Subject: Rolling robot for schools

Hello,

We sell coding kits to primary and secondary schools, mostly through yearly tenders. We need a programmable rolling robot: a closed ball that drives itself across the floor under a tablet's command. Pupils should be able to see how it works, so the outside must be clear. We plan 200,000 a year.

It has to sit in our existing charging cradle, which has a round seat for a 73 mm ball and a Qi wireless transmitter underneath. Our chargers and test benches are set up for a 3.7 V rechargeable supply. A charge should take no more than four hours and give an hour of driving.

The ball should reach 1.8 m/s on a hall floor and turn on the spot, so that a programmed square comes out square. It must hear a tablet by Bluetooth Low Energy at 25 m and show coloured light that a class can see from above.

Children will drive it through puddles and off desks. We need IP67, and it must float, with a mass of no more than 200 g. It must survive falls of 0.7 m on to a hard floor. EN 71 applies: no child may get at batteries or small parts.

The tenders push our price down each year, so we need a works cost of €25 or less, without the cradle. Lessons are lost when a ball fails, so please don't save there.

Our maker is a plastics moulder with its own electronics assembly. Its tool shop builds moulds with four side slides at most. Final assembly is by hand, and there is no soldering on that line; soldered sub-assemblies can come from the benches.

Please send us a proposal.

Regards,
Purchasing, classroom products

---

The cradle fixes the outside at 73 mm. That sphere displaces 4/3 × π × 36.5³ = 204 cm³, so it floats below 204 g and the 200 g limit is a real one. At 1.8 m/s it turns at 1.8 / 0.0365 = 49 rad/s, or 470 rpm. Nothing may pass through the wall, so the drive, the charging and the radio all work from inside.

**Getting a grip inside a ball**

A weight hung from an axle fixed in the shell would roll the ball with one motor, but it steers by leaning and can't turn on the spot. Three omnidirectional wheels could do it, at the price of a third motor, gear and driver. I choose a cart with two driven wheels. Turning together, they climb the wall and the cart's weight rolls the ball; turning against each other, they set the heading.

A cart that merely lies in the ball won't do. Without the shell it weighs about 125 g, or 1.2 N, which presses each tyre on the wall with 1.2 / (2 cos 47°) = 0.9 N. A wheel at its 15 mN m peak pushes with 15 / 10.35 = 1.45 N, so the tyre would need a friction coefficient of 1.6. I therefore add a sprung bridge with two idlers that run on the upper wall. The spring is 14.8 mm long when free and 9.3 mm as fitted, and at 0.73 N/mm it gives 4 N. Each tyre now bears (4 + 1.2) / (2 cos 47°) = 3.8 N, and a coefficient of 0.38 will do while the cart hangs low. A quarter turn up the wall only the spring presses, with 4 / (2 cos 47°) = 2.9 N, and it takes 0.5; the tyre's grip on polycarbonate is to be measured. The bridge can sink 0.8 mm to a post. A pin's head stops its rise after 1.3 mm, so the spring can't throw it off before the ball is closed.

The tyre touches the shell 22.85 mm from the roll axis and 10.35 mm from its own axle, which makes 2.2 wheel turns to one of the ball. With gears of 41 and 9 teeth the motor runs at about 4,740 rpm at 1.8 m/s. The cost aim decides for a stock brushed 130-size motor and against a brushless one with its dearer driver. It has 7,000 rpm free and 4.2 mN m at stall, so 4.2 × (1 − 4,740/7,000) = 1.36 mN m is left, or 6.2 at the wheel before tooth losses. I estimate the drag at 3.8 mN m a wheel with greased bores. Dry, it would be about 5.7, and the speed would be in doubt. At a full climb the ball takes up to some 17 mN m, which adds 17 / 2 / 2.2 = 3.9 mN m a wheel. The total of 7.7 stays below the 15 peak but exceeds the rated 4.5, so how long the motors may climb before they overheat is to be worked out.

**Weight low, wires still**

The cart must hang level and low, or the ball veers. The motors lie head to tail, one before and one behind the axle, so the drive is the same when turned half round. Their flats lean 35° and form a V that follows the ball. A die-cast zinc ballast, estimated at 24 g, fills the room between and under them; die casting gives it the motors' curves without machining.

A lower cover clamps motors, ballast and axle against a chassis. The 2 mm hardened axle snaps into the cover, so it stays put while the wheels go on, and hangers on the chassis bear its running load. The gears are PA6 wheels with acetal pinions. Each wheel carries a TPE tyre, stretched over a drum with six ribs that take the torque.

Two 350 mAh lithium cells lie in the chassis above the drive. In parallel they keep to 3.7 V and give 0.7 Ah. A closed floor parts them from the motors. The main board lies above them, with its inertial sensor and a wire aerial on top, away from the motors. Each motor has a six-pole magnet and two Hall sensors for speed and direction.

The charging coil lies in the bottom of the cover, 6.7 mm above the underside of the ball, and gravity turns it to the cradle. No wire crosses a moving joint. All five plugs stand in the chassis, and the board's pins enter them as it comes down. That keeps soldering off the final line, and the plugs can't back off.

Only the spring's preload centres the cart fore and aft. I estimate a shift of 1.5 mm at a full climb, so chassis and cover leave 2.3 mm.

**A seam the wheels can cross**

The ball rolls any way, so the wheels cross the seam everywhere. Screw bosses inside would block them, and a joint that opens invites children to the cells. I weld two polycarbonate halves by ultrasound. Acrylic is clearer but too brittle for falls. The wall is 3 mm: 46 cm³ at 1.2 g/cm³, or 55 g.

One half has a 1 mm tongue, the other a groove with 0.15 mm of play a side. The groove's inner wall keeps the weld's flash off the running face. Outside the tongue a TPE band is squeezed from 1.75 to 1.5 mm.

**Tools and assembly**

At 200,000 a year every shaped plastic piece is worth a mould. Chassis, cover and bridge are polycarbonate too, so the drive can be seen. The cover needs four slides, for its latch windows and axle seats; chassis and bridge need two each. The centre support is ABS and the idlers are acetal. The idler pins and the centre pin are cold headed, and silicone collars cushion the crystals.

The line works upward. Coil, ballast and motors go into the cover, then the axle, washers and wheels. The chassis snaps on and takes two screws. Cells and centre support follow, then the tested board, which snaps into two loops and takes two more screws. Spring, bridge with idlers, and centre pin come last, and the ball is welded after the cart has been tested. There is no service after that.

**What the brief gets**

- Cradle: fit met, 73 mm across. Charging across the 6.7 mm between the coil and the underside of the ball is to be tested.
- Clear outside: met, but for the seam band.
- Supply: met, 3.7 V.
- Mass and floating: met, about 180 g against 200 g and 204 cm³.
- Speed: to be tested. The motor has torque to spare at 1.8 m/s, but the drag is an estimate and depends on the grease.
- Turning on the spot: met by the layout; a true square is to be tested.
- An hour of driving: to be tested; I estimate 75 minutes.
- Charge in four hours: to be tested. 0.7 Ah at 0.25 A is 2.8 hours, plus the taper at the end.
- Radio at 25 m: to be tested. The aerial is about 18 mm long against a quarter wave of 31 mm, and its matching must be trimmed on the first boards.
- Light: two colour LEDs under shallow domes; visibility to be tested.
- IP67, falls and EN 71: to be tested. All rest on the weld, and the falls also on the groove's outer wall, which is just under 1 mm thick.
- Four slides, and no soldering on the line: met.
- €25: not costed; the parts list must be priced before moulds are ordered. Stock brushed motors, moulded gears, snaps and only four screws serve it.
- Reliability: not shown. The brushes' life must be set against your hours of use; if it falls short, the motors must be brushless.

Three weak spots stay open. Gravity limits the push: at the low estimate of 11 mN m the ball climbs 11 / (0.18 × 9.81 × 36.5) = 0.17, about 10°, and less on carpet. Please tell us whether that is enough; more takes a heavier ballast. The fore-and-aft centring is soft; if the shift nears 2.3 mm, the spring must be stiffer. And when the cells age, the ball is finished. From February 2027 EU Regulation 2023/1542 wants replaceable cells, so the weld must give way to a seam that opens only with tools, and the pressed centre pin and the glue under the cells to fixings that come undone.

design.py (build123d, millimetres) builds the pieces and their assembly, and ends with product, the parts list, where each made piece names the folder of its shop programs. Its other words: bodies: what moves as one, the first standing still; joins: how the copies of a body hold; joints: a tree, each at 0 in the pose drawn; stops: copies that meet at the end of a range; couples: gears, screws, belts and cables; rocks: how it rocks; springs: their two ends; cables: drawn only; order: each copy with the way it comes from, and how far; show: about six seconds of the product at work; yearly: how many are made in a year; spec: the ratings, loads, sizes and flows of such a product; drives: what moves each axis. Part 1 of 2:

FILE: design.py
"""The cart's sizes are taken from the ball's centre: x along the wheel axle, y the way of travel, z up.
The drive, and nearly all of chassis and cover, is the same when turned half round, so each such feature is given once."""
import math
from functools import cache

from build123d import *


# Shell
BALL_R = 73 / 2
SHELL_WALL = 3
TRACK_R = BALL_R - SHELL_WALL  # the inner face, on which wheels and idlers run
CART_R = TRACK_R - 1  # all that doesn't roll on the shell stays inside this sphere
SWAY = 2.3  # room for the cart to shift fore and aft; drag and a full climb shift it 1.5
BAND_W, BAND_FREE_W, BAND_R = 1.5, 1.75, 36.3  # squeezed 14%
LIP_R, LIP_T, LIP_LAP = 35.35, 1, 1.3  # the lip is a tongue that stands in a groove of the other half
LIP_PLAY = 0.15  # on each side: takes the halves' scatter, and traps the weld's flash
DAM_H, SEAM_GAP, SEAM_EASE = 0.6, 0.05, 0.1  # the groove's inner wall, on which the running faces meet
DIRECTOR_H = 0.3  # ridge that melts on the groove's floor in the ultrasonic weld
SHELL_TILT = 45  # the pole leans so far toward -y

# Mouldings of the cart
WALL = 1.3
DRAFT = 1
LEAD_IN = 0.3
FUNNEL = 0.4  # on what meets unseen as the chassis or the board comes down
RUN_PLAY = 0.2
SLIT_W = 1  # under a seat that a pin snaps into

# Gears: 41 to 9
MODULE, PRESSURE_ANGLE = 0.5, 20
PINION_TEETH, GEAR_TEETH = 9, 41
SHIFT, BACKLASH, PINION_TIP_R = 0.4, 0.1, 2.9
CENTRES = MODULE * (PINION_TEETH + GEAR_TEETH) / 2
PINION_W, PINION_HUB_D, PINION_HUB_L, PINION_PRESS = 3.3, 4.2, 2, 0.04
PINION_GAP = 0.4  # to the wheel's flange

# Drive wheels; x is measured outward from the middle. Teeth, bores and washers run in a silicone grease that PC bears; the treads stay dry
AXLE_D, AXLE_L, AXLE_Z = 2, 56, -12.5
GEAR_X, GEAR_W, GEAR_RIM_R = 20, 2.5, 8.2
WASHER_BORE, WASHER_D, WASHER_T = 2.2, 5, 0.3  # ISO 7089 M2; takes a wheel's inward thrust
WHEEL_HUB_R, WHEEL_HUB_X, WHEEL_NOSE_R, WHEEL_NOSE_X = 2.4, 19.82, 2.8, 28.2
DRUM_R, WHEEL_FACE_X, SHOULDER_R = 6.3, 26.9, 10.2  # the shoulder backs the tyre where it runs
KEYS, KEY_W, KEY_H, KEY_L = 6, 1.3, 1, 2  # ribs that carry the torque into the tyre
TYRE_R, TYRE_X, TYRE_CROWN, TYRE_CONTACT = 11, 23.2, 12, 47
TYRE_SQUEEZE, TYRE_STRETCH = 0.35, 0.25  # against the shell, with the play of the wheel's bore; on the drum's radius

# Motors: flat-sided 130 can, with a rear shaft for the encoder
MOTOR_D, MOTOR_FLATS, CAN_L, CAP_L = 20.1, 15.1, 20, 5
BOSS_D, BOSS_H, REAR_BOSS_D, REAR_BOSS_H, TAB_R, TAB_L = 6.15, 1.6, 10, 2, 6.6, 3.4
SHAFT_D, SHAFT_FRONT, SHAFT_REAR = 2, 9.5, 6.7
MOTOR_DROP, MOTOR_LEAN = 16, 35  # degrees below the axle; lean of the flats
MOTOR_X = -13.7  # front face of the motor at -y
MOTOR_Y = -CENTRES * math.cos(math.radians(MOTOR_DROP))
MOTOR_Z = AXLE_Z - CENTRES * math.sin(math.radians(MOTOR_DROP))
MOTOR_PLAY, MOTOR_END_PLAY, REAR_BOSS_PLAY = 0.05, 0.1, 0.15
MOTOR_REAR_X = MOTOR_X + CAN_L + CAP_L
ENCODER_T, ENCODER_INSET, ENCODER_HOLE_D, TAB_HOLE_D = 0.8, 0.3, 2.8, 2.2
ENCODER_GAP = 0.5  # to the cover's round wall, so that the motor never rests on its board
EAR_OUT, EAR_TOP, EAR_H, EAR_CORNER = 10.1, 8.9, 6, 1  # from the motor's axis: the ear takes the leads, away from the magnet
EAR_HOLES = [(-out, up) for out in (4.9, 6.9, 8.9) for up in (6.15, 7.7)]  # in the order of the plug's pins
WIRE_HOLE_D = 0.6
MAGNET_D, MAGNET_T, MAGNET_GLUE = 9, 2, 0.04

# Main board
BOARD_R, BOARD_T, BOARD_Z = 29.5, 1, 3.2
BOARD_TOP = BOARD_Z + BOARD_T
BOARD_FLAT_Y, BOARD_TAB_Y, BOARD_TAB_W = 27.2, 28.3, 4
BOARD_HOLE_D, MOUNT_HOLE_D, MOUNT_AT = 9.6, 5, (21.4, -7.2)
PIN_HOLE_D, BOARD_CUTTER_R = 0.8, 0.5
CRYSTALS = [(-10, -19.6, 90), (-11.5, 20.3, 0)]  # x, y, angle
CRYSTAL_CAN, CRYSTAL_BASE, CRYSTAL_H, CRYSTAL_PITCH = (10.2, 4), (11, 4.7), 3.6, 4.88  # HC-49/S
COLLAR_SIZE, COLLAR_H, COLLAR_WALL, COLLAR_FLOOR = (13, 7.2), 3.5, 0.9, 0.8
CRYSTAL_TAIL = 0.4  # of its leads under the board
TOOLING_AT, TOOLING_D = (-16, -22.7), 1.2
AERIAL_FOOT, AERIAL_RUN, AERIAL_D, AERIAL_H = (14.5, 20), (-15.5, 1.5), 1.3, 2.8

# Plugs: all five stand in the chassis, and the board's pins enter them as it comes down
HEADER_PITCH, HEADER_H, HEADER_PIN, HEADER_PIN_L, HEADER_TAIL = 2, 1.5, 0.5, 3.6, 1.2
HEADER_AT = (19.4, -16.6)  # a motor's
SOCKETS = [(-18.8, -17.9, 0), (18.8, 17.9, 180), (-9.3, 0, 270)]  # two cells and the coil: x, y, angle
PLUG_W, MOTOR_PLUG_L, COIL_PLUG_L, CELL_PLUG_L, PLUG_H = 4.2, 6.1, 2.2, 2.6, 5.5
PLUG_TOP = BOARD_Z - HEADER_H - 0.2
PLUG_PLAY, KEY_RIB_W, KEY_RIB_L = 0.1, 1.2, 0.8
DOCK_T, LEDGE_W, SILL_H, SILL_L = 1, 0.7, 0.4, 1.1  # a plug slides in over the sills and drops on the ledges, its leads hanging between them
CELL_LEAD_Z = -2

# Chassis
PARTING_Z, SKIRT_Z, RIM_Z, ROOF_Z = -5.9, -8.7, 0.3, -1.1
FLOOR_Z, FLOOR_T = -5, 1.6  # closed under the cells; 0.9 is left over a motor's ridge
TUB_Y, TUB_BLEND = 25.5, 1.5
TUB_SIDE = [(-25.9, -11), (-25.9, -15.2), (-23.5, -17.8), (-22.3, -20.1), (-11.7, -25.1), (-10.2, -TUB_Y), (12, -TUB_Y), (17.5, -23.3), (22.6, -20.4), (26.4, -15.2)]
WELL_X, WELL_Y, ROOF_R, ROOF_CORNER = 19.5, 12, 31.3, 2.5
PILLAR_AT, PILLAR_D = (-24.3, -14.2), 3.4
SHIELD_AT, SHIELD_L, SHIELD_ANGLE = (-23.9, -16.4), 2.6, -47  # the wall runs up to the board beside each pillar
GUIDE_X, GUIDE_D, GUIDE_TOP, GUIDE_FOOT_D = 29.9, 2.5, 8.4, 4.6
KEEPER_X, KEEPER_W, KEEPER_RAMP = 28.5, 4.6, 0.6  # finger that keeps the wheel and the axle off the shell
MOUNT_BOSS_D, MOUNT_SPIGOT_H, BOARD_SCREW_L, COVER_SCREW_L = 6.2, 0.7, 5, 6.5
SCREW_D, PILOT_D, SCREW_AT, SCREW_BOSS_D, JOINT_Z = 2.2, 1.9, (-17.3, -19.3), 4.6, -13
BULGE_R = 3.9
PROP_T, PROP_W, TINE_T, TINE_H = 1.6, 7, 1.2, 2.5  # the axle snaps between the tines of a prop of the cover
AXLE_MOUTH, AXLE_SLIT = 1.7, 8
HANGER_T, JAW_H = 2.1, 0.8  # a hanger of the chassis backs the tines and bears the axle's load
BULKHEAD_T, BULKHEAD_W = 1.4, 9.6  # cradles a motor's nose
STOP_T, STOP_Y, COVER_STOP_Y = 1.6, (-16.2, -3.8), (-20.5, -9.9)  # walls behind a motor's cap, clear of its terminals
SADDLE_Z, SADDLE_X, SADDLE_Y = -11.5, (-10, 4), (-23.3, -2.5)
COIL_WINDOW_L, COIL_WINDOW_W, COIL_WINDOW_FUNNEL = 4, 5.6, 0.7  # the coil's plug rises through it on its stiff leads
LATCH_X, LATCH_W, LATCH_T, LATCH_TOP, LATCH_KNEE = 3, 8.6, 1.25, -3.9, -13.3
BARB_W, BARB_H, SNAP_PLAY = 4.2, 0.7, 0.25
STRAP_GAP, STRAP_T, STRAP_TOP, CHEEK_RISE, GUSSET = 2.3, 1.5, -4.4, 1.6, 1.8
LOOP_W, LOOP_TOP, LOOP_BLEND = 6.8, 5.8, 1.2
LOOP_RAMP_W, LOOP_RAMP_H = 0.9, 1  # lead-in for the board's tab, also when the board comes down off centre
RIM_NOTCH_W, RIM_NOTCH_H = 13.6, 0.6

# Lower cover and what it holds
COVER_X, COVER_Y, COVER_RIM_Z, COVER_BOTTOM = 19.4, 21, -19.3, -31
COLUMN_D, HEAD_ROOM_D, SPIGOT_H, SEAT_T = 6.8, 4.6, 1, 1.4
SCREW_HEAD_D, SCREW_HEAD_H = 3.9, 1.5
COIL_D, COIL_BORE, COIL_T, FERRITE_T = 19, 9, 1.1, 0.5
COIL_Z = COVER_BOTTOM + 1.2
KEEL_L, KEEL_T, KEEL_TOP, FLUKE_T = 35.2, 3.4, -14, 3
FLUKE_Y = (-4, 6.9)  # short on the side of the motor's terminals
FOOT_L, FOOT_Z, FOOT_Y, FOOT_GAP = 25, -28, 9.6, 0.15
TUNNEL_W, TUNNEL_TOP = 7, -24.5  # evens the wall and passes the coil's leads

# Cells: 651930 pouch with protection board
CELL_T, CELL_W, CELL_L, PROTECTION_L, CELL_Y = 6.5, 19, 27, 3.5, -12.85
PAD_SIZE, PAD_T, PAD_CORNER = (CELL_L, CELL_W), 0.4, 1.5
GUARD_SIZE, GUARD_T, GUARD_Y = (CELL_L + PROTECTION_L, 18), 0.25, -14.2  # between the pouch and the clipped leads above it

# Centre support, spring and pin
POST_D, FLANGE_D, FLANGE_T, SPRING_SPIGOT_D = 5.6, 11.6, 1, 7.2
FLANGE_FLATS = 9.4  # clear of the cells
WEB_T, WEB_X, SUPPORT_PEG_X, SUPPORT_PEG_D, SUPPORT_PEG_L = 1.6, (-5.6, 15.5), (-5, 14.4), 1.8, 2.4
PIN_D, PIN_L, PIN_KNURL_L, PIN_PRESS = 3, 14.4, 5, 0.04
PIN_HEAD_D, PIN_HEAD_H, PIN_HEAD_ROUND, PIN_HEAD_Z = 5.6, 0.9, 0.4, 17.6
SPRING_D, SPRING_WIRE, SPRING_COILS, SPRING_FREE = 9, 0.7, 5, 14.8  # 0.73 N/mm, 4 N as fitted

# Bridge and idlers; the idlers' bores and thrust faces run in the wheels' grease
TRAVEL, LIFT = 0.8, 1.3  # down to the post; up to the pin's head, which holds it until the ball is closed
PLATE_Z, PLATE_T, PLATE_R, PLATE_WAIST, PLATE_FLARE, PLATE_CORNER = 7.2, 1.5, 31.2, 6.2, 11, 5
PLATE_TOP, PLATE_ROUND = PLATE_Z + PLATE_T, 0.5
CUP_R, CUP_BORE_R, CUP_CEILING, NECK_R, NECK_TOP = 5.9, 4.8, 12.5, 3, PIN_HEAD_Z - LIFT
DOME_Y, DOME_R, DOME_H = 9.4, 4.7, 2.2
SPINE_T, SPINE_TOP = 1.2, 12.4
PEDESTAL_X, PEDESTAL_W, PEDESTAL_TOP, PEDESTAL_R = (13.8, 19.1), 8.6, 16.6, 3.2
FORK_X, FORK_T, FORK_W, FORK_FOOT_W, FORK_TOP = 27.4, 3, 7, 13, 15.6
FORK_MOUTH, FORK_SLIT = 1.4, 5  # the pin snaps in from above; the fork is slit right through, and its halves spring on the plate's rails
SLOT_W, LUG_X, LUG_T, LUG_H = GUIDE_D + 0.35, (28.8, 30.8), 1.2, 1.7  # lugs keep the slot on its peg when the bridge rises
IDLER_WINDOW = [(21.2, 7.7), (24.8, 7.7), (27.2, 3.6)]
IDLER_Z, IDLER_R, IDLER_BACK_X, IDLER_FACE_R, IDLER_CROWN, IDLER_CONTACT = 14.2, 9, 22.9, 6.2, 10, 49
IDLER_NOSE_Z, IDLER_HUB_R, IDLER_HUB_X, IDLER_RIBS, IDLER_RIB_T = 0.65, 2.3, (19.7, 27.1), 4, 0.9
IDLER_PIN_D, IDLER_PIN_X, IDLER_PIN_ROUND = 2, (PEDESTAL_X[0], 28.8), 0.4
THRUST_D, THRUST_X = 4, (PEDESTAL_X[1], IDLER_HUB_X[0])  # the pin's collar bears the idler's thrust and keeps the pin in place

LOW = (Align.CENTER, Align.CENTER, Align.MIN)
HIGH = (Align.CENTER, Align.CENTER, Align.MAX)
HALF_TURN = [Rot(0, 0, 0), Rot(0, 0, 180)]


def sin(degrees):
    return math.sin(math.radians(degrees))


def cos(degrees):
    return math.cos(math.radians(degrees))


def level(z):
    return Plane.XY.offset(z)


def spot(x, y, angle=0):
    return Pos(x, y) * Rot(0, 0, angle)


def both(*points):
    """The points, and the same turned half round."""
    return [*points, *((-x, -y) for x, y in points)]


def patches(z, *spans):
    """Rectangles (x0, x1, y0, y1) at height z, and the same turned half round."""
    with BuildSketch(level(z)) as sketch:
        for x0, x1, y0, y1 in spans:
            with Locations(both(((x0 + x1) / 2, (y0 + y1) / 2))):
                Rectangle(x1 - x0, y1 - y0)
    return sketch.sketch


def discs(z, d, points):
    with BuildSketch(level(z)) as sketch:
        with Locations(points):
            Circle(d / 2)
    return sketch.sketch


def about(middle, size):
    return middle - size / 2, middle + size / 2


def ribs(span, root, tip, lead_in=FUNNEL):
    """A drafted wall (x0, x1, y0, y1) with a chamfered tip, and the same turned half round."""
    with BuildPart() as rib:
        extrude(patches(root, span), tip - root, taper=DRAFT / 2)
        chamfer(rib.edges().group_by(Axis.Z)[-1 if tip > root else 0], lead_in)
    return rib.part


def funnels(z, d, points, way):
    """Lead-ins for round holes whose mouths, at height z, open upward (way 1) or downward (way -1)."""
    with BuildPart() as cones:
        with Locations([Plane((x, y, z), z_dir=(0, 0, -way)) for x, y in points]):
            Cone(d / 2 + LEAD_IN, d / 2 - LEAD_IN, 2 * LEAD_IN, align=LOW)
    return cones.part


def pin_seats(x_span, z, d, mouth, top, slit=0.0):
    """Seats along x for a pin that comes from above through a funnel; a mouth under d snaps, by a slit below."""
    with BuildPart() as seat:
        with BuildSketch(Plane.YZ.offset(x_span[0])):
            with Locations((0, z)):
                Circle(d / 2)
            side = [(mouth / 2, z), (mouth / 2 + 0.02, top - FUNNEL - 0.1), (max(mouth, d - FUNNEL) / 2 + FUNNEL, top)]
            Polygon(*side, *((-y, h) for y, h in side[::-1]), align=None)
            if slit:
                Polygon((-SLIT_W / 2, z - slit), (SLIT_W / 2, z - slit), (SLIT_W / 2 + 0.05, z), (-SLIT_W / 2 - 0.05, z), align=None)
        extrude(amount=x_span[1] - x_span[0])
    return [turn * seat.part for turn in HALF_TURN]


@cache
def sway_room():
    """All that stays off the shell while the cart shifts fore and aft."""
    with BuildPart() as room:
        for y, mode in ((SWAY, Mode.ADD), (-SWAY, Mode.INTERSECT)):
            with Locations((0, y, 0)):
                Sphere(TRACK_R, mode=mode)
    return room.part


def crown(contact, radius, axle_z, squeeze=0.0):
    """A tread that touches the shell `contact` degrees from the vertical: gives its x at each radius of the wheel."""
    reach = TRACK_R + squeeze - radius
    x, r = reach * sin(contact), reach * cos(contact) - abs(axle_z)
    return lambda at: x + math.sqrt(radius**2 - (at - r) ** 2)


def gear_outline(teeth, shift, backlash=0.0, tip_r=None):
    """Involute spur teeth, one of them on +x."""
    pitch_r = MODULE * teeth / 2
    base_r = pitch_r * cos(PRESSURE_ANGLE)
    root_r, tip_r = pitch_r - MODULE * (1.25 - shift), tip_r or pitch_r + MODULE * (1 + shift)
    involute = lambda r: math.tan(a := math.acos(min(base_r / r, 1))) - a
    thick = MODULE * (math.pi / 2 + 2 * shift * math.tan(math.radians(PRESSURE_ANGLE))) - backlash
    half = lambda r: thick / (2 * pitch_r) + involute(pitch_r) - involute(r)
    start_r = max(base_r, root_r + 0.15)
    radii = [start_r, (start_r + tip_r) / 2, tip_r]
    polar = lambda r, a: (r * math.cos(a), r * math.sin(a))
    step, foot = 2 * math.pi / teeth, half(start_r) + 0.04 / root_r
    with BuildSketch() as outline:
        with BuildLine():
            for a in (k * step for k in range(teeth)):
                up, down = ([polar(r, a + side * half(r)) for r in radii] for side in (-1, 1))
                Line(polar(root_r, a - foot), up[0])
                ThreePointArc(*up)
                Line(up[-1], down[-1])
                ThreePointArc(*down[::-1])
                Polyline(down[0], polar(root_r, a + foot), polar(root_r, a + step - foot))
        make_face()
    return outline.sketch


# ---------------------------------------------------------------- shell

def on_sphere(radius, z):
    return math.sqrt(radius**2 - z**2), z


def make_lip_shell():
    """The half that carries the band; its lip, with the weld ridge on its end, reaches into the other half's groove."""
    end = -BAND_W / 2 - LIP_LAP
    shoulder = end + DAM_H + SEAM_GAP
    rim, r, draft = on_sphere(BALL_R, BAND_W / 2), LIP_R - LIP_T / 2, 0.02
    flank = [(LIP_T / 2 - draft, end + SEAM_EASE), (LIP_T / 2 - SEAM_EASE, end), (DIRECTOR_H, end)]
    with BuildPart() as shell:
        with BuildSketch(Plane.XZ):
            with BuildLine():
                RadiusArc((0, BALL_R), rim, BALL_R)
                Polyline(rim, (LIP_R, BAND_W / 2), *((r + out, z) for out, z in flank), (r, end - DIRECTOR_H), *((r - out, z) for out, z in flank[::-1]),
                         (LIP_R - LIP_T, shoulder), (TRACK_R + SEAM_EASE, shoulder), (TRACK_R, shoulder + 2 * SEAM_EASE), (TRACK_R, 0))
                RadiusArc((TRACK_R, 0), (0, TRACK_R), -TRACK_R)
                Line((0, TRACK_R), (0, BALL_R))
            make_face()
        revolve(axis=Axis.Z)
    return shell.part


def make_step_shell():
    """The half with the groove, whose inner wall keeps the weld's flash off the running face."""
    face, floor = BAND_W / 2, BAND_W / 2 + LIP_LAP
    dam = floor - DAM_H
    rim, inner = on_sphere(BALL_R, face), on_sphere(TRACK_R, dam + 2 * SEAM_EASE)
    near, far, draft = LIP_R - LIP_T - LIP_PLAY, LIP_R + LIP_PLAY, 0.02
    with BuildPart() as shell:
        with BuildSketch(Plane.XZ):
            with BuildLine():
                RadiusArc((0, BALL_R), rim, BALL_R)
                Polyline(rim, (far + draft, face), (far, floor), (near, floor), (near - draft, dam + LEAD_IN), (near - LEAD_IN + 0.05, dam), (TRACK_R + SEAM_EASE, dam), inner)
                RadiusArc(inner, (0, TRACK_R), -TRACK_R)
                Line((0, TRACK_R), (0, BALL_R))
            make_face()
        revolve(axis=Axis.Z)
    return shell.part


def make_seam_band():
    """As moulded: the weld squeezes it to BAND_W, and it swells out flush with the ball."""
    with BuildPart() as band:
        Cylinder(BAND_R, BAND_FREE_W)
        Cylinder(LIP_R, BAND_FREE_W, mode=Mode.SUBTRACT)
    return band.part


# ---------------------------------------------------------------- drive

# The motor at -y drives the wheel at -x; the second drive is the same, turned half round.
TO_AXLE = (0, cos(MOTOR_DROP), sin(MOTOR_DROP))
MOTOR_PLANE = Plane((MOTOR_X, MOTOR_Y, MOTOR_Z), x_dir=(0, -cos(MOTOR_LEAN), sin(MOTOR_LEAN)), z_dir=(-1, 0, 0))
ENCODER_PLACE = MOTOR_PLANE.location * Pos(0, 0, -CAN_L - CAP_L - REAR_BOSS_H) * Rot(0, 180, 0)
PINION_PLACE = Plane((-GEAR_X - GEAR_W + PINION_GAP + PINION_W, MOTOR_Y, MOTOR_Z), x_dir=TO_AXLE, z_dir=(-1, 0, 0)).location
WHEEL_PLACE = Plane((-GEAR_X, 0, AXLE_Z), x_dir=TO_AXLE, z_dir=(-1, 0, 0)).location
PANEL = -MOTOR_Y * sin(MOTOR_LEAN) - MOTOR_Z * cos(MOTOR_LEAN) + MOTOR_FLATS / 2  # from the centre to a motor's lower flat


def motor_outline(grow=0.0, plane=Plane.XY):
    with BuildSketch(plane) as outline:
        Circle(MOTOR_D / 2 + grow)
        Rectangle(2 * MOTOR_D, MOTOR_FLATS + 2 * grow, mode=Mode.INTERSECT)
    return outline.sketch


@cache
def motor_rooms():
    """What both motors' bodies take, with their play."""
    with BuildPart() as room:
        extrude(motor_outline(MOTOR_PLAY, level(MOTOR_END_PLAY)), -CAN_L - CAP_L - 2 * MOTOR_END_PLAY)
    return [turn * MOTOR_PLANE.location * room.part for turn in HALF_TURN]


@cache
def boss_seats():
    """The cradles of both motors' front and rear bosses, flared at their mouths and chamfered toward the motor."""
    with BuildPart() as seats:
        for x, way, r in ((MOTOR_X, -1, BOSS_D / 2 + MOTOR_PLAY), (MOTOR_REAR_X, 1, REAR_BOSS_D / 2 + REAR_BOSS_PLAY)):
            face = Plane((x, MOTOR_Y, MOTOR_Z), x_dir=(0, 1, 0), z_dir=(way, 0, 0))
            with BuildSketch(face):
                Circle(r)
                Polygon((r + 2 * FUNNEL, 0), (0, r - 0.1), (-r - 2 * FUNNEL, 0), (0, 0.1 - r), align=None)
            extrude(amount=REAR_BOSS_H)
            with Locations(face):
                Cone(r + FUNNEL + MOTOR_END_PLAY, r - 0.1, FUNNEL + MOTOR_END_PLAY + 0.1, align=LOW)
    return [turn * seats.part for turn in HALF_TURN]


def make_motor_can():
    with BuildPart() as can:
        extrude(motor_outline(), -CAN_L)
        fillet(can.faces().sort_by(Axis.Z)[-1].edges(), 0.9)
        Cylinder(BOSS_D / 2, BOSS_H, align=LOW)
        Cylinder(SHAFT_D / 2 + 0.02, 3 * CAN_L, mode=Mode.SUBTRACT)
    return can.part


def make_motor_cap():
    with BuildPart() as cap:
        extrude(motor_outline(0, level(-CAN_L)), -CAP_L)
        fillet(cap.faces().sort_by(Axis.Z)[0].edges(), 0.3)
        with Locations((0, 0, -CAN_L - CAP_L)):
            Cylinder(REAR_BOSS_D / 2, REAR_BOSS_H, align=HIGH)
            with GridLocations(2 * TAB_R, 0, 2, 1):
                Box(0.4, 2, TAB_L, align=HIGH)  # terminals
        Cylinder(SHAFT_D / 2 + 0.02, 3 * CAN_L, mode=Mode.SUBTRACT)
    return cap.part


def make_motor_shaft():
    with BuildPart() as shaft:
        with Locations((0, 0, SHAFT_FRONT)):
            Cylinder(SHAFT_D / 2, SHAFT_FRONT + CAN_L + CAP_L + SHAFT_REAR, align=HIGH)
        chamfer(shaft.edges().filter_by(GeomType.CIRCLE), 0.2)
    return shaft.part


def make_pinion():
    with BuildPart() as pinion:
        extrude(gear_outline(PINION_TEETH, SHIFT, tip_r=PINION_TIP_R), PINION_W)
        Cylinder(PINION_HUB_D / 2, PINION_HUB_L, align=HIGH)
        Cylinder((SHAFT_D - PINION_PRESS) / 2, 4 * PINION_W, mode=Mode.SUBTRACT)
        chamfer(pinion.faces().sort_by(Axis.Z)[0].inner_wires()[0].edges(), LEAD_IN)
    return pinion.part


def tyre_keys(z):
    with BuildSketch(level(z)) as keys:
        with PolarLocations(DRUM_R, KEYS):
            Rectangle(2 * KEY_H, KEY_W)
    return keys.sketch


@cache
def make_wheel():
    """Gear, drum and hub in one, cored out from the gear's side; z = 0 is the gear's inner face."""
    hub, shoulder, face, nose = (x - GEAR_X for x in (WHEEL_HUB_X, TYRE_X, WHEEL_FACE_X, WHEEL_NOSE_X))
    bore, lean = (AXLE_D + RUN_PLAY) / 2, 0.08
    with BuildPart() as wheel:
        extrude(gear_outline(GEAR_TEETH, -SHIFT, BACKLASH), GEAR_W)
        Cylinder(GEAR_RIM_R, 2 * shoulder, mode=Mode.SUBTRACT)
        with BuildSketch(Plane.XZ) as section:
            Polygon((bore + LEAD_IN, hub), (WHEEL_HUB_R - lean, hub), (WHEEL_HUB_R + lean, face - WALL), (DRUM_R - WALL - lean, face - WALL),
                    (DRUM_R - WALL + lean, shoulder - WALL), (GEAR_RIM_R + 0.5, shoulder - WALL), (GEAR_RIM_R + 0.5, GEAR_W),
                    (SHOULDER_R, GEAR_W), (SHOULDER_R, shoulder), (DRUM_R + lean, shoulder),
                    (DRUM_R, face), (WHEEL_NOSE_R, face), (WHEEL_NOSE_R, nose), (bore, nose), (bore, hub + LEAD_IN), align=None)
            fillet(section.vertices().filter_by(lambda v: v.Y > face - 0.01 and v.X > bore + 0.1 and (v.X > DRUM_R - 0.1 or v.Y > nose - 0.01)), 0.3)
        revolve(axis=Axis.Z)
        extrude(tyre_keys(shoulder), KEY_L)
    return wheel.part


def make_tyre():
    """Stretched over the drum and its ribs; the crown lies on the shell's inner sphere."""
    x_at = crown(TYRE_CONTACT, TYRE_CROWN, AXLE_Z, TYRE_SQUEEZE)
    tread = [(r, x_at(r) - TYRE_X) for r in (TYRE_R, (TYRE_R + DRUM_R) / 2, DRUM_R + 0.8)]
    bore = DRUM_R - TYRE_STRETCH
    with BuildPart() as tyre:
        with BuildSketch(Plane.XZ):
            with BuildLine():
                ThreePointArc(*tread)
                Polyline(tread[-1], (bore, tread[-1][1]), (bore + 0.08, LEAD_IN), (bore + 0.08 + LEAD_IN, 0), (TYRE_R, 0), tread[0])
            make_face()
        revolve(axis=Axis.Z)
        extrude(tyre_keys(0), KEY_L + 0.1, mode=Mode.SUBTRACT)
    return tyre.part


def make_axle():
    with BuildPart() as axle:
        Cylinder(AXLE_D / 2, AXLE_L, align=LOW)
        chamfer(axle.edges().filter_by(GeomType.CIRCLE), LEAD_IN)
    return axle.part


def make_thrust_washer():
    with BuildPart() as washer:
        Cylinder(WASHER_D / 2, WASHER_T, align=LOW)
        Cylinder(WASHER_BORE / 2, WASHER_T, align=LOW, mode=Mode.SUBTRACT)
    return washer.part


def make_encoder_magnet():
    with BuildPart() as magnet:
        Cylinder(MAGNET_D / 2, MAGNET_T, align=LOW)
        Cylinder((SHAFT_D + MAGNET_GLUE) / 2, MAGNET_T, align=LOW, mode=Mode.SUBTRACT)
    return magnet.part


UPRIGHT = Rot(0, 0, MOTOR_LEAN)  # turns the cart's y and z into the encoder board's plane
ENCODER_WIRES = [tuple((UPRIGHT * Pos(*hole)).position)[:2] for hole in EAR_HOLES]


def encoder_outline():
    """The motor's outline, cut round inside the cover and level under the chassis' floor, with an ear toward the plug."""
    room_r, _ = on_sphere(CART_R - WALL - ENCODER_GAP, MOTOR_REAR_X + REAR_BOSS_H + ENCODER_T)
    with BuildSketch() as outline:
        add(motor_outline(-ENCODER_INSET))
        with Locations(UPRIGHT * Pos(-MOTOR_Y, -MOTOR_Z)):
            Circle(room_r, mode=Mode.INTERSECT)
        with Locations(UPRIGHT * Pos(-EAR_OUT, EAR_TOP)):
            RectangleRounded(EAR_OUT, EAR_H, EAR_CORNER, align=(Align.MIN, Align.MAX))
            Rectangle(2 * MOTOR_D, MOTOR_D, align=(Align.MIN, Align.MIN), mode=Mode.SUBTRACT)
        Circle(ENCODER_HOLE_D / 2, mode=Mode.SUBTRACT)
    return outline.sketch


def make_encoder_board():
    with BuildPart() as board:
        extrude(encoder_outline(), ENCODER_T)
        with BuildSketch():
            with GridLocations(2 * TAB_R, 0, 2, 1):
                Circle(TAB_HOLE_D / 2)
            with Locations(ENCODER_WIRES):
                Circle(WIRE_HOLE_D / 2)
        extrude(amount=ENCODER_T, mode=Mode.SUBTRACT)
    return board.part


# ---------------------------------------------------------------- chassis

STRAP_Y = TUB_Y + STRAP_GAP  # inner face of the strap and of the loop that holds the board
HANGER = (WELL_X - TINE_T - 0.05 - HANGER_T, WELL_X - TINE_T - 0.05, *about(0, PROP_W))
BULKHEAD = (MOTOR_X - MOTOR_END_PLAY - BULKHEAD_T, MOTOR_X - MOTOR_END_PLAY, *about(MOTOR_Y, BULKHEAD_W))
STOP_X = (MOTOR_REAR_X + MOTOR_END_PLAY, MOTOR_REAR_X + MOTOR_END_PLAY + STOP_T)
LEDGE_Z, DOCK_W = PLUG_TOP - PLUG_H, PLUG_W + 2 * PLUG_PLAY
# Place, the plug's length, and how far the wall on the cell's side runs on beyond the sills
DOCKS = [*((turn * Pos(*HEADER_AT), MOTOR_PLUG_L, 2.7) for turn in HALF_TURN), (spot(*SOCKETS[2]), COIL_PLUG_L, 0)]


def tub_outline(z, inset=0.0):
    """The chassis in plan; with an inset, the room inside its wall, which the wheel arches narrow."""
    with BuildSketch(level(z)) as outline:
        Polygon(*both(*TUB_SIDE), align=None)
        with Locations(both(SCREW_AT)):
            Circle(BULGE_R)
        if inset:
            offset(amount=-inset, kind=Kind.INTERSECTION)
            with Locations(both((WELL_X - WALL + BALL_R / 2, 0))):
                Rectangle(BALL_R, 2 * (WELL_Y + WALL), mode=Mode.SUBTRACT)
        else:
            fillet(outline.vertices().filter_by(lambda v: v.X * v.Y > 0 and 15 < abs(v.X) < 24), TUB_BLEND)
    return outline.sketch


@cache
def wheel_wells():
    with BuildPart() as wells:
        extrude(patches(2 * SKIRT_Z, (WELL_X - 0.15, 2 * BALL_R, -WELL_Y - 0.15, WELL_Y + 0.15)), ROOF_Z - 2 * SKIRT_Z, taper=DRAFT / 2)
    return wells.part


def hanger_jaws():
    """The axle's seats in the hangers, open downward in a V."""
    with BuildPart() as jaws:
        with BuildSketch(Plane.YZ):
            with Locations((0, AXLE_Z)):
                Circle(AXLE_D / 2)
                Trapezoid(AXLE_D + 2 * JAW_H, JAW_H, 45, align=(Align.CENTER, Align.MAX))
        extrude(amount=WELL_X, both=True)
    return jaws.part


def wedges(x_span, points):
    """A profile of (y, z) points drawn along x, and the same turned half round."""
    with BuildPart() as wedge:
        with BuildSketch(Plane.YZ.offset(x_span[0])):
            Polygon(*points, align=None)
        extrude(amount=x_span[1] - x_span[0], dir=(1, 0, 0))
    return [turn * wedge.part for turn in HALF_TURN]


def loop_windows(reach):
    """The windows for the board's tabs, from the loop's inner face outward."""
    return wedges(about(LATCH_X, BOARD_TAB_W + 0.4), [(-STRAP_Y + 0.5, BOARD_Z - 0.3), (-STRAP_Y + 0.5, BOARD_TOP + SNAP_PLAY),
                                                      (-reach, BOARD_TOP + SNAP_PLAY), (-reach, BOARD_Z - 0.3)])


def dock_gates(height):
    """The ways into the docks of the motors' and the coil's plugs, from the floor's top upward or downward."""
    with BuildPart() as gates:
        for place, length, run in DOCKS:
            back, sill = length / 2 + PLUG_PLAY, -length / 2 - PLUG_PLAY - SILL_L
            side = lambda mouth: [(DOCK_W / 2, back), (DOCK_W / 2, mouth + FUNNEL), (DOCK_W / 2 + FUNNEL, mouth), (DOCK_W / 2 + FUNNEL, sill - run - 0.5)]
            with BuildSketch(level(FLOOR_Z)), Locations(place):
                Polygon(*side(sill), *((-x, y) for x, y in side(sill - run)[::-1]), align=None)
            extrude(amount=height, taper=-DRAFT / 2)
    return gates.part


def dock_ledges(length):
    """What a plug stands on, so that it cannot back off its pins."""
    back, front = length / 2 + PLUG_PLAY + 0.2, -length / 2 - PLUG_PLAY
    return wedges((DOCK_W / 2 - LEDGE_W, DOCK_W / 2 + 0.2), [
        (front - SILL_L, FLOOR_Z), (back, FLOOR_Z), (back, LEDGE_Z), (front, LEDGE_Z), (front, LEDGE_Z + SILL_H), (front - FUNNEL, LEDGE_Z + SILL_H), (front - SILL_L, LEDGE_Z - LEAD_IN)])[0]


@cache
def plug_holders():
    """The walls round all five plugs, which also keep them off the cells."""
    within = offset(tub_outline(0), -WALL / 2, kind=Kind.INTERSECTION, mode=Mode.PRIVATE)
    with BuildPart() as holders:
        with BuildSketch(level(FLOOR_Z)):
            for place, length, run in DOCKS:
                with Locations(place * Pos(0, length / 2 + PLUG_PLAY + DOCK_T)):
                    Rectangle(DOCK_W + 2 * DOCK_T, length + 2 * PLUG_PLAY + DOCK_T + SILL_L + run, align=(Align.CENTER, Align.MAX))
            with Locations([spot(*p) for p in SOCKETS[:2]]):
                Rectangle(DOCK_W + 2 * DOCK_T, CELL_PLUG_L + 2 * PLUG_PLAY + 2 * DOCK_T)
                with Locations((-DOCK_W, CELL_PLUG_L / 2)):
                    Rectangle(2 * DOCK_W, 3 * CELL_PLUG_L, align=(Align.CENTER, Align.MAX))
            add(within, mode=Mode.INTERSECT)
        extrude(amount=RIM_Z - FLOOR_Z, taper=DRAFT / 2)
    return holders.part


def cell_plug_pockets():
    """Each with a funnel, and a notch toward the cell's leads; a plug that is turned round stays up on its leads."""
    with BuildPart() as pocket:  # z runs down from the rim
        for grow, depth, taper in ((0.05, RIM_Z - FLOOR_Z, DRAFT / 2), (FUNNEL, 2 * FUNNEL, 45)):
            with BuildSketch():
                Rectangle(DOCK_W + 2 * grow, CELL_PLUG_L + 2 * PLUG_PLAY + 2 * grow)
            extrude(amount=depth, taper=taper)
        with BuildSketch():
            Rectangle(DOCK_W - 0.9, CELL_PLUG_L / 2 + 2 * DOCK_T, align=(Align.CENTER, Align.MIN))
        extrude(amount=RIM_Z - CELL_LEAD_Z + 0.7, taper=DRAFT)
    return [spot(*p) * Pos(0, 0, RIM_Z) * Rot(0, 180, 0) * pocket.part for p in SOCKETS[:2]]


def coil_window():
    place, length, _ = DOCKS[2]
    with BuildPart() as window:
        for z, depth, taper in ((FLOOR_Z, FLOOR_T, 0), (FLOOR_Z - FLOOR_T + COIL_WINDOW_FUNNEL, COIL_WINDOW_FUNNEL, -45)):
            with BuildSketch(level(z)), Locations(place * Pos(0, -length / 2 - PLUG_PLAY - SILL_L)):
                Rectangle(COIL_WINDOW_W, COIL_WINDOW_L, align=(Align.CENTER, Align.MAX))
            extrude(amount=-depth, taper=taper)
    return window.part


def straps():
    """A strap round each latch of the cover, on two sloping cheeks with gussets, and a loop on it for a tab of the board."""
    inside, outside = about(LATCH_X, LATCH_W + 1), about(LATCH_X, LATCH_W + 1 + 2 * WALL)
    wall, front = -TUB_Y + 0.5, -STRAP_Y - STRAP_T
    with BuildPart() as loop:
        with BuildSketch(Plane.XZ.offset(STRAP_Y)) as face:
            with Locations((LATCH_X, SKIRT_Z)):
                Rectangle(outside[1] - outside[0], STRAP_TOP - SKIRT_Z, align=(Align.CENTER, Align.MIN))
            with Locations((LATCH_X, STRAP_TOP)):
                Trapezoid(LOOP_W, LOOP_TOP - STRAP_TOP, 90 - DRAFT / 2, align=(Align.CENTER, Align.MIN))
            fillet(face.vertices().filter_by(lambda v: abs(v.Y - STRAP_TOP) < 0.01 and abs(v.X - LATCH_X) < LOOP_W / 2 + 0.1), LOOP_BLEND)
            fillet(face.vertices().group_by(Axis.Y)[-1], 0.6)
        extrude(amount=STRAP_T)
        lean = (LOOP_TOP - PARTING_Z) * sin(DRAFT / 2)
        add(wedges(outside, [(front, SKIRT_Z), (-STRAP_Y, SKIRT_Z), (-STRAP_Y, STRAP_TOP), (-STRAP_Y - lean, LOOP_TOP), (front + lean, LOOP_TOP), (front, PARTING_Z)])[0], mode=Mode.INTERSECT)
    with BuildPart() as strap:
        add([turn * loop.part for turn in HALF_TURN])
        for edge, (x0, x1), way in ((outside[0], (outside[0], inside[0]), -1), (outside[1], (inside[1], outside[1]), 1)):
            add(wedges((x0, x1), [(wall, SKIRT_Z), (wall, STRAP_TOP + CHEEK_RISE), (-TUB_Y, STRAP_TOP + CHEEK_RISE), (-STRAP_Y, STRAP_TOP), (-STRAP_Y, SKIRT_Z)]))
            with BuildSketch(level(PARTING_Z)), Locations(HALF_TURN):
                Polygon((edge, wall), (edge, -TUB_Y - GUSSET), (edge + way * (GUSSET + 0.5), wall), align=None)
            extrude(amount=PARTING_Z - SKIRT_Z, dir=(0, 0, -1))
        add(sway_room(), mode=Mode.INTERSECT)
    return strap.part


def keepers():
    """A finger outside each wheel, whose ramp pushes wheel and axle home as the chassis comes down."""
    with BuildPart() as fingers:
        extrude(patches(ROOF_Z, (KEEPER_X, KEEPER_X + WALL + 0.1, *about(0, KEEPER_W))), AXLE_Z - JAW_H - ROOF_Z, taper=DRAFT / 2)
        chamfer(fingers.edges().group_by(Axis.Z)[0].filter_by(lambda e: abs(e.center().X) < KEEPER_X + WALL - 0.2), KEEPER_RAMP)
        Sphere(CART_R, rotation=(0, 0, 90), mode=Mode.INTERSECT)
    return fingers.part


@cache
def make_chassis():
    """A tub for the cells with an arch over each wheel; the motors and the axle are clamped under its floor."""
    under = FLOOR_Z - FLOOR_T
    with BuildPart() as chassis:
        # tub
        extrude(tub_outline(PARTING_Z), RIM_Z - PARTING_Z, taper=DRAFT / 2)
        extrude(tub_outline(PARTING_Z), SKIRT_Z - PARTING_Z)
        extrude(tub_outline(RIM_Z, WALL), FLOOR_Z - RIM_Z, taper=DRAFT / 2, mode=Mode.SUBTRACT)
        extrude(tub_outline(under, WALL), SKIRT_Z - under, mode=Mode.SUBTRACT)
        extrude(patches(RIM_Z, (*about(LATCH_X, RIM_NOTCH_W), -BALL_R, -TUB_Y + 2 * WALL)), -RIM_NOTCH_H, mode=Mode.SUBTRACT)
        # pillars under the board's rim
        extrude(discs(PARTING_Z, PILLAR_D, both(PILLAR_AT)), BOARD_Z - PARTING_Z, taper=DRAFT / 2)
        extrude(discs(PARTING_Z, PILLAR_D, both(PILLAR_AT)), SKIRT_Z - PARTING_Z)
        with BuildSketch(level(RIM_Z)):
            with Locations([turn * Pos(*SHIELD_AT) * Rot(0, 0, SHIELD_ANGLE) for turn in HALF_TURN]):
                Rectangle(SHIELD_L, WALL - 0.25)
        extrude(amount=BOARD_Z - RIM_Z)
        # wheel arches
        add(wheel_wells(), mode=Mode.SUBTRACT)
        with BuildSketch(level(ROOF_Z)) as roof:
            Circle(ROOF_R)
            Rectangle(2 * BALL_R, 2 * WELL_Y, mode=Mode.INTERSECT)
            fillet(roof.vertices().filter_by(lambda v: abs(v.Y) > 1), ROOF_CORNER)
            with Locations(both((GUIDE_X, 0))):
                Circle(GUIDE_FOOT_D / 2)
            Rectangle(-2 * TUB_SIDE[0][0] - 0.4, 2 * WELL_Y + WALL)
            Rectangle(2 * WELL_X, 2 * BALL_R, mode=Mode.SUBTRACT)
        extrude(amount=RIM_Z - ROOF_Z)
        add(keepers())
        # pegs that guide the board on to the plugs, and then the bridge
        extrude(discs(RIM_Z, GUIDE_FOOT_D, both((GUIDE_X, 0))), BOARD_Z - RIM_Z, taper=DRAFT / 2)
        fillet(chassis.edges().group_by(Axis.Z)[-1].filter_by(lambda e: abs(e.center().X) > KEEPER_X - 1), 0.6)
        extrude(discs(BOARD_Z, GUIDE_D + 0.1, both((GUIDE_X, 0))), GUIDE_TOP - BOARD_Z, taper=DRAFT / 2)
        fillet(chassis.edges().group_by(Axis.Z)[-1], 0.6)
        # bosses under the board, with spigots that stand in its holes
        extrude(discs(RIM_Z, MOUNT_BOSS_D, both(MOUNT_AT)), BOARD_Z - RIM_Z, taper=DRAFT)
        extrude(discs(BOARD_Z, MOUNT_HOLE_D - 0.2, both(MOUNT_AT)), MOUNT_SPIGOT_H)
        chamfer(chassis.edges(Select.LAST).group_by(Axis.Z)[-1], LEAD_IN)
        extrude(discs(BOARD_TOP, PILOT_D, both(MOUNT_AT)), ROOF_Z - BOARD_TOP, taper=DRAFT / 2, mode=Mode.SUBTRACT)
        add(funnels(BOARD_Z + MOUNT_SPIGOT_H, PILOT_D, both(MOUNT_AT), 1), mode=Mode.SUBTRACT)
        # straps and barbs for the cover's latches; loops for the board's tabs
        add(straps())
        add(loop_windows(BALL_R), mode=Mode.SUBTRACT)
        add(wedges(about(LATCH_X, 2 * LOOP_W), [(-STRAP_Y, LOOP_TOP - LOOP_RAMP_H), (-STRAP_Y, LOOP_TOP), (-STRAP_Y - LOOP_RAMP_W, LOOP_TOP)]), mode=Mode.SUBTRACT)
        add(wedges(about(LATCH_X, BARB_W), [(-TUB_Y, PARTING_Z), (-TUB_Y - BARB_H, PARTING_Z), (-TUB_Y - BARB_H, PARTING_Z - 0.4), (-TUB_Y, PARTING_Z - 2)]))
        # under the floor: screw bosses, axle hangers, and bulkheads, stops and saddles for the motors
        extrude(discs(under, 2 * (BULGE_R - WALL) + 0.5, both(SCREW_AT)), SKIRT_Z - under, taper=DRAFT)
        extrude(discs(under, SCREW_BOSS_D + 0.1, both(SCREW_AT)), JOINT_Z - under, taper=DRAFT / 2)
        chamfer(chassis.edges(Select.LAST).group_by(Axis.Z)[0], FUNNEL)
        extrude(discs(JOINT_Z, PILOT_D, both(SCREW_AT)), under - JOINT_Z, taper=DRAFT / 2, mode=Mode.SUBTRACT)
        add(funnels(JOINT_Z, PILOT_D, both(SCREW_AT), -1), mode=Mode.SUBTRACT)
        add(ribs(HANGER, under, AXLE_Z - JAW_H))
        add(hanger_jaws(), mode=Mode.SUBTRACT)
        add([ribs(wall, under, MOTOR_Z) for wall in (BULKHEAD, (*STOP_X, *STOP_Y))])
        add([ribs((*about(x, WALL), *SADDLE_Y), under, SADDLE_Z, LEAD_IN) for x in SADDLE_X])
        add([*motor_rooms(), *boss_seats()], mode=Mode.SUBTRACT)
        # holders for the plugs; holes for the centre support
        add(plug_holders())
        add([dock_gates(RIM_Z - FLOOR_Z), dock_gates(SKIRT_Z - FLOOR_Z), coil_window(), *cell_plug_pockets()], mode=Mode.SUBTRACT)
        add([place * ledge for place, length, _ in DOCKS for ledge in (dock_ledges(length), dock_ledges(length).mirror(Plane.YZ))])
        extrude(discs(FLOOR_Z, SUPPORT_PEG_D + 0.1, [(x, 0) for x in SUPPORT_PEG_X]), -FLOOR_T, mode=Mode.SUBTRACT)
    return chassis.part


def panel_y(z, distance):
    """Where a plane parallel to a motor's flat, so far from the centre, passes the height z."""
    return (distance + z * cos(MOTOR_LEAN)) / sin(MOTOR_LEAN)


def trough(distance, bottom, top, radius):
    """A V along x under both motors, rounded off by a sphere."""
    side = [(panel_y(z, distance), z) for z in (bottom, top)]
    with BuildPart() as body:
        with BuildSketch(Plane.YZ):
            Polygon(*side, *((-y, z) for y, z in side[::-1]), align=None)
        extrude(amount=BALL_R, both=True)
        Sphere(radius, rotation=(0, 0, 90), mode=Mode.INTERSECT)
    return body.part


def latch_windows(reach):
    top = PARTING_Z + SNAP_PLAY
    return wedges(about(LATCH_X, BARB_W + 0.5), [(-TUB_Y + 0.5, top - 2.8), (-TUB_Y + 0.5, top), (-reach, top), (-reach, top - 2.8)])


@cache
def latch_blades():
    """The two latches, which rise from the cover's rim outside the chassis."""
    y, foot, root = TUB_Y + 0.1, COVER_RIM_Z - 1.5, COVER_RIM_Z + 1.3
    with BuildPart() as blades:
        add(wedges(about(LATCH_X, 2 * LATCH_W), [
            (-panel_y(foot, PANEL), foot), (-panel_y(root, PANEL), root), (-y, LATCH_KNEE + 0.4), (-y - 0.1, LATCH_TOP - 0.8), (-y - 0.6, LATCH_TOP),
            (-y - LATCH_T, LATCH_TOP), (-y - LATCH_T - 0.1, LATCH_KNEE), (-panel_y(root - 0.9, PANEL + WALL), root - 0.9), (-panel_y(foot, PANEL + WALL), foot)]))
        extrude(patches(foot, (*about(LATCH_X, LATCH_W + 0.2), -BALL_R, -CELL_W / 2)), LATCH_TOP - foot, taper=DRAFT / 2, mode=Mode.INTERSECT)
    return blades.part


def axle_seats(reach):
    return pin_seats((WELL_X - PROP_T - 0.1, reach), AXLE_Z, AXLE_D, AXLE_MOUTH, AXLE_Z + TINE_H, AXLE_SLIT)


def head_rooms():
    """Notches from below for the heads of the cover screws, open to the outside."""
    with BuildPart() as rooms:
        with BuildSketch(level(JOINT_Z - SEAT_T)):
            with Locations([turn * spot(*SCREW_AT, math.degrees(math.atan2(*SCREW_AT[::-1]))) for turn in HALF_TURN]):
                Circle(HEAD_ROOM_D / 2 - 0.08)
                with Locations((0.3, 0)):
                    Rectangle(COLUMN_D, COLUMN_D + 0.4, align=(Align.MIN, Align.CENTER))
        extrude(amount=COVER_BOTTOM - JOINT_Z, taper=-DRAFT / 2)
    return rooms.part


@cache
def cover_outside():
    with BuildPart() as outside:
        add(trough(PANEL + WALL, COVER_BOTTOM, COVER_RIM_Z, 2 * BALL_R))
        extrude(discs(COIL_Z + 4.5, COIL_D + 0.6 + 2 * WALL, [(0, 0)]), COVER_BOTTOM - COIL_Z - 4.5, taper=DRAFT)
        Sphere(CART_R, rotation=(0, 0, 90), mode=Mode.INTERSECT)
    return outside.part

@cache
def make_cover():
    """A trough that clamps motors, ballast and axle to the chassis, with the coil in its bottom."""
    with BuildPart() as inner:  # all that stands in the trough, to be trimmed by its outside
        extrude(patches(COVER_BOTTOM, (WELL_X - PROP_T - 0.15, WELL_X + 0.1, *about(0, PROP_W + 0.3))), KEEL_TOP - COVER_BOTTOM, taper=DRAFT / 2)
        add([ribs(wall, COVER_BOTTOM, MOTOR_Z - 0.05) for wall in ((BULKHEAD[0] - 0.2, *BULKHEAD[1:]), (STOP_X[0] - 0.05, STOP_X[1] + 0.05, *COVER_STOP_Y))])
        extrude(discs(COVER_BOTTOM, COLUMN_D + 0.2, both(SCREW_AT)), JOINT_Z + SPIGOT_H - COVER_BOTTOM, taper=DRAFT / 2)
        add(trough(PANEL + WALL, COVER_BOTTOM, 0, CART_R), mode=Mode.INTERSECT)
    with BuildPart() as cover:
        add(cover_outside())
        add(trough(PANEL, COIL_Z, 0, CART_R - WALL), mode=Mode.SUBTRACT)
        extrude(discs(COIL_Z, COIL_D + 0.4, [(0, 0)]), 6, taper=-DRAFT, mode=Mode.SUBTRACT)
        Box(2 * COVER_X, 2 * COVER_Y, 2 * BALL_R, mode=Mode.INTERSECT)
        add(inner.part)
        add(sway_room(), mode=Mode.INTERSECT)
        add(latch_blades())
        add(latch_windows(BALL_R), mode=Mode.SUBTRACT)
        # seats for the motors' bosses and the axle
        add(boss_seats(), mode=Mode.SUBTRACT)
        add(ribs((WELL_X - TINE_T, WELL_X + 0.01, *about(0, PROP_W)), KEEL_TOP - 0.1, AXLE_Z + TINE_H, LEAD_IN))
        add(axle_seats(GEAR_X), mode=Mode.SUBTRACT)
        # screw columns: a socket for the chassis' boss, a seat, and room for the head
        extrude(discs(JOINT_Z, SCREW_BOSS_D + 0.15, both(SCREW_AT)), SPIGOT_H, mode=Mode.SUBTRACT)
        add(funnels(JOINT_Z + SPIGOT_H, SCREW_BOSS_D + 0.15, both(SCREW_AT), 1), mode=Mode.SUBTRACT)
        extrude(discs(JOINT_Z, SCREW_D + 0.2, both(SCREW_AT)), -SEAT_T, mode=Mode.SUBTRACT)
        add(head_rooms(), mode=Mode.SUBTRACT)
    return cover.part


FOOT_SHOULDER_Z = MOTOR_Z - math.sqrt((MOTOR_D / 2 + FOOT_GAP) ** 2 - (-MOTOR_Y - FOOT_Y) ** 2)  # the ballast's widest line


def ballast_tunnel():
    with BuildPart() as tunnel:
        with BuildSketch(Plane.YZ) as section:
            with Locations((0, FOOT_Z)):
                Trapezoid(TUNNEL_W, TUNNEL_TOP - FOOT_Z, 62, align=(Align.CENTER, Align.MIN))
            fillet(section.vertices().group_by(Axis.Y)[-1], 0.8)
        extrude(amount=BALL_R, both=True)
        extrude(patches(FOOT_Z, (*about(0, FOOT_L + 0.8), *about(0, 2 * FOOT_Y))), TUNNEL_TOP - FOOT_Z + 1, taper=3 * DRAFT, mode=Mode.INTERSECT)
    return tunnel.part


@cache
def make_ballast():
    """A keel between the motors, with a foot that fills the room under them and a fluke at each end."""
    with BuildPart() as ballast:
        extrude(patches(FOOT_SHOULDER_Z, (*about(0, FOOT_L), *about(0, 2 * FOOT_Y))), MOTOR_Z - 2 - FOOT_SHOULDER_Z, taper=2 * DRAFT)
        extrude(patches(FOOT_SHOULDER_Z, (*about(0, FOOT_L), *about(0, 2 * FOOT_Y))), FOOT_Z - FOOT_SHOULDER_Z)
        with Locations([(0, y, MOTOR_Z) for y in (MOTOR_Y, -MOTOR_Y)]):
            Cylinder(MOTOR_D / 2 + FOOT_GAP, 2 * BALL_R, rotation=(0, 90, 0), mode=Mode.SUBTRACT)
        extrude(patches(FOOT_Z, (*about(0, KEEL_L + 0.4), *about(0, KEEL_T + 0.4))), KEEL_TOP - FOOT_Z, taper=1.5 * DRAFT)
        extrude(patches(FOOT_Z, (KEEL_L / 2 - FLUKE_T, KEEL_L / 2 + 0.2, *FLUKE_Y)), KEEL_TOP - FOOT_Z, taper=1.5 * DRAFT)
        fillet(ballast.edges().filter_by(lambda e: e.center().Z > MOTOR_Z - 6 and abs(e.center().X) > FOOT_L / 2 + 1 and e.length > 10 and abs(e.tangent_at(0).Z) > 0.9), 0.6)
        add(ballast_tunnel(), mode=Mode.SUBTRACT)
        add(trough(PANEL, FOOT_Z, 0, CART_R - WALL - 0.1), mode=Mode.INTERSECT)
    return ballast.part


def make_coil():
    with BuildPart() as coil:
        Cylinder(COIL_D / 2, COIL_T, align=LOW)
        Cylinder(COIL_BORE / 2, COIL_T, align=LOW, mode=Mode.SUBTRACT)
    return coil.part


def make_coil_ferrite():
    with BuildPart() as ferrite:
        extrude(discs(COIL_T, COIL_D, [(0, 0)]), FERRITE_T)
    return ferrite.part


def screw(length, washer_d=0.0):
    """Thread-forming pan-head screw with a cross recess; the shank points to -z."""
    with BuildPart() as part:
        Cylinder(SCREW_HEAD_D / 2, SCREW_HEAD_H, align=LOW)
        fillet(part.edges().group_by(Axis.Z)[-1], 0.6)
        if washer_d:
            Cylinder(washer_d / 2, 0.5, align=LOW)
        Cylinder(SCREW_D / 2, length, align=HIGH)
        chamfer(part.edges().group_by(Axis.Z)[0], 0.6)
        with Locations((0, 0, SCREW_HEAD_H)):
            for angle in (0, 90):
                Box(2.2, 0.5, 1, rotation=(0, 0, angle), align=HIGH, mode=Mode.SUBTRACT)
    return part.part


def make_cover_screw():
    return screw(COVER_SCREW_L)


def make_board_screw():
    return screw(BOARD_SCREW_L, 6.5)


# ---------------------------------------------------------------- cells

def make_cell():
    with BuildPart() as cell:
        with Locations((PROTECTION_L / 2, 0, 0)):
            Box(CELL_L, CELL_W, CELL_T, align=LOW)
        fillet(cell.edges().filter_by(Axis.X), 0.3 * CELL_T)
        fillet(cell.faces().sort_by(Axis.X)[-1].edges(), 0.12 * CELL_T)
    return cell.part


def make_cell_protection():
    with BuildPart() as board:
        with Locations((-CELL_L / 2, 0, CELL_T / 2)):
            Box(PROTECTION_L, CELL_W - 3, 3.6)
        fillet(board.faces().sort_by(Axis.X)[0].edges(), 0.5)
    return board.part


def make_cell_pad():
    with BuildPart() as pad:
        with BuildSketch():
            RectangleRounded(*PAD_SIZE, PAD_CORNER)
        extrude(amount=PAD_T)
    return pad.part


def make_cell_guard():
    with BuildPart() as guard:
        with BuildSketch():
            RectangleRounded(*GUARD_SIZE, PAD_CORNER)
        extrude(amount=GUARD_T)
    return guard.part


# ---------------------------------------------------------------- main board and what is soldered to it

def crystal_pins():
    return GridLocations(CRYSTAL_PITCH, 0, 2, 1)


def header_pins():
    return GridLocations(HEADER_PITCH, HEADER_PITCH, 2, 3)


def socket_pins():
    return GridLocations(HEADER_PITCH, 0, 2, 1)


def board_outline():
    with BuildSketch() as outline:
        Circle(BOARD_R)
        Rectangle(2 * BALL_R, 2 * BOARD_FLAT_Y, mode=Mode.INTERSECT)
        with Locations(both((LATCH_X, -BOARD_FLAT_Y))):
            Rectangle(BOARD_TAB_W, 2 * (BOARD_TAB_Y - BOARD_FLAT_Y))
        fillet(outline.vertices().filter_by(lambda v: abs(abs(v.Y) - BOARD_FLAT_Y) < 0.01 and abs(v.X) < LATCH_X + BOARD_TAB_W), BOARD_CUTTER_R)
        with Locations(both((GUIDE_X, 0))):
            Circle(GUIDE_D / 2 + 0.2, mode=Mode.SUBTRACT)
        Circle(BOARD_HOLE_D / 2, mode=Mode.SUBTRACT)
    return outline.sketch


def make_main_board():
    with BuildPart() as board:
        extrude(board_outline(), BOARD_T)
        with BuildSketch():
            with Locations(both(MOUNT_AT)):
                Circle(MOUNT_HOLE_D / 2)
            for places, pins in ((CRYSTALS, crystal_pins), (both(HEADER_AT), header_pins), (SOCKETS, socket_pins)):
                with Locations([spot(*p) for p in places]), pins():
                    Circle(PIN_HOLE_D / 2)
            with Locations(AERIAL_FOOT):
                Circle(PIN_HOLE_D / 2)
            with Locations(TOOLING_AT):
                Circle(TOOLING_D / 2)
        extrude(amount=BOARD_T, mode=Mode.SUBTRACT)
    return board.part


def make_crystal():
    with BuildPart() as crystal:
        with BuildSketch():
            SlotOverall(*CRYSTAL_CAN)
        extrude(amount=CRYSTAL_H)
        fillet(crystal.edges().group_by(Axis.Z)[-1], 0.6)
        with BuildSketch():
            SlotOverall(*CRYSTAL_BASE)
        extrude(amount=0.6)
        with crystal_pins():
            Cylinder(0.25, COLLAR_FLOOR + BOARD_T + CRYSTAL_TAIL, align=HIGH)
    return crystal.part


def make_collar():
    """A soft cup that cushions a crystal against knocks."""
    with BuildPart() as collar:
        with BuildSketch():
            SlotOverall(*COLLAR_SIZE)
        extrude(amount=COLLAR_H, taper=DRAFT)
        with BuildSketch(level(COLLAR_H)):
            SlotOverall(*(size - 2 * COLLAR_WALL for size in COLLAR_SIZE))
        extrude(amount=COLLAR_FLOOR - COLLAR_H, taper=DRAFT, mode=Mode.SUBTRACT)
        with crystal_pins():
            Cylinder(0.7, COLLAR_H, mode=Mode.SUBTRACT)
    return collar.part


def header(rows, pins):
    """Pointed square pins in a bar, hanging under the board; z = 0 is the board's underside."""
    with BuildPart() as part:
        Box(2 * HEADER_PITCH, rows * HEADER_PITCH, HEADER_H, align=HIGH)
        with Locations((0, 0, BOARD_T + HEADER_TAIL)), pins():
            Box(HEADER_PIN, HEADER_PIN, HEADER_TAIL + BOARD_T + HEADER_H + HEADER_PIN_L, align=HIGH)
        chamfer(part.edges().group_by(Axis.Z)[0], 0.15)
    return part.part


def plug(length, height, pins, keyed):
    """A housing with a funnel over each contact; z = 0 is its top. Turned round, its rib keeps it out of its dock."""
    with BuildPart() as part:
        Box(PLUG_W, length, height, align=HIGH)
        if keyed:
            with Locations((0, -length / 2, 0)):
                Box(KEY_RIB_W, 2 * KEY_RIB_L, height, align=HIGH)
        with pins():
            Box(HEADER_PIN - 0.02, HEADER_PIN - 0.02, HEADER_PIN_L + 0.4, align=HIGH, mode=Mode.SUBTRACT)
        chamfer([edge for mouth in part.faces().sort_by(Axis.Z)[-1].inner_wires() for edge in mouth.edges()], FUNNEL)
    return part.part


def make_motor_header():
    return header(3, header_pins)


def make_lead_socket():
    return header(1, socket_pins)


def make_motor_plug():
    return plug(MOTOR_PLUG_L, PLUG_H, header_pins, True)


def make_coil_plug():
    return plug(COIL_PLUG_L, PLUG_H, socket_pins, True)


def make_lead_plug():
    """A cell's; it stands on the chassis' floor, and its leads leave at the side."""
    return plug(CELL_PLUG_L, PLUG_TOP - FLOOR_Z, socket_pins, False)


def make_aerial():
    """Insulated wire, short of a quarter wave and matched on the board, bent along the board, with a sleeve on its end; z = 0 is the board's top."""
    length = math.hypot(*AERIAL_RUN)
    with BuildPart() as aerial:
        with BuildLine(Plane.XZ) as path:
            FilletPolyline((0, 0), (0, AERIAL_H), (length, AERIAL_H), radius=1.6)
        with BuildSketch():
            Circle(AERIAL_D / 2)
        sweep(path=path.line)
        with Locations((length - 1.5, 0, AERIAL_H)):
            Cylinder(AERIAL_D / 2 + 0.25, 3.4, rotation=(0, 90, 0))
        Cylinder(0.3, BOARD_T + 0.5, align=HIGH)
    return aerial.part


# ---------------------------------------------------------------- centre support, spring and bridge

POST_TOP = CUP_CEILING - TRAVEL  # the bridge's lower stop
SPRING_FITTED = CUP_CEILING - BOARD_Z
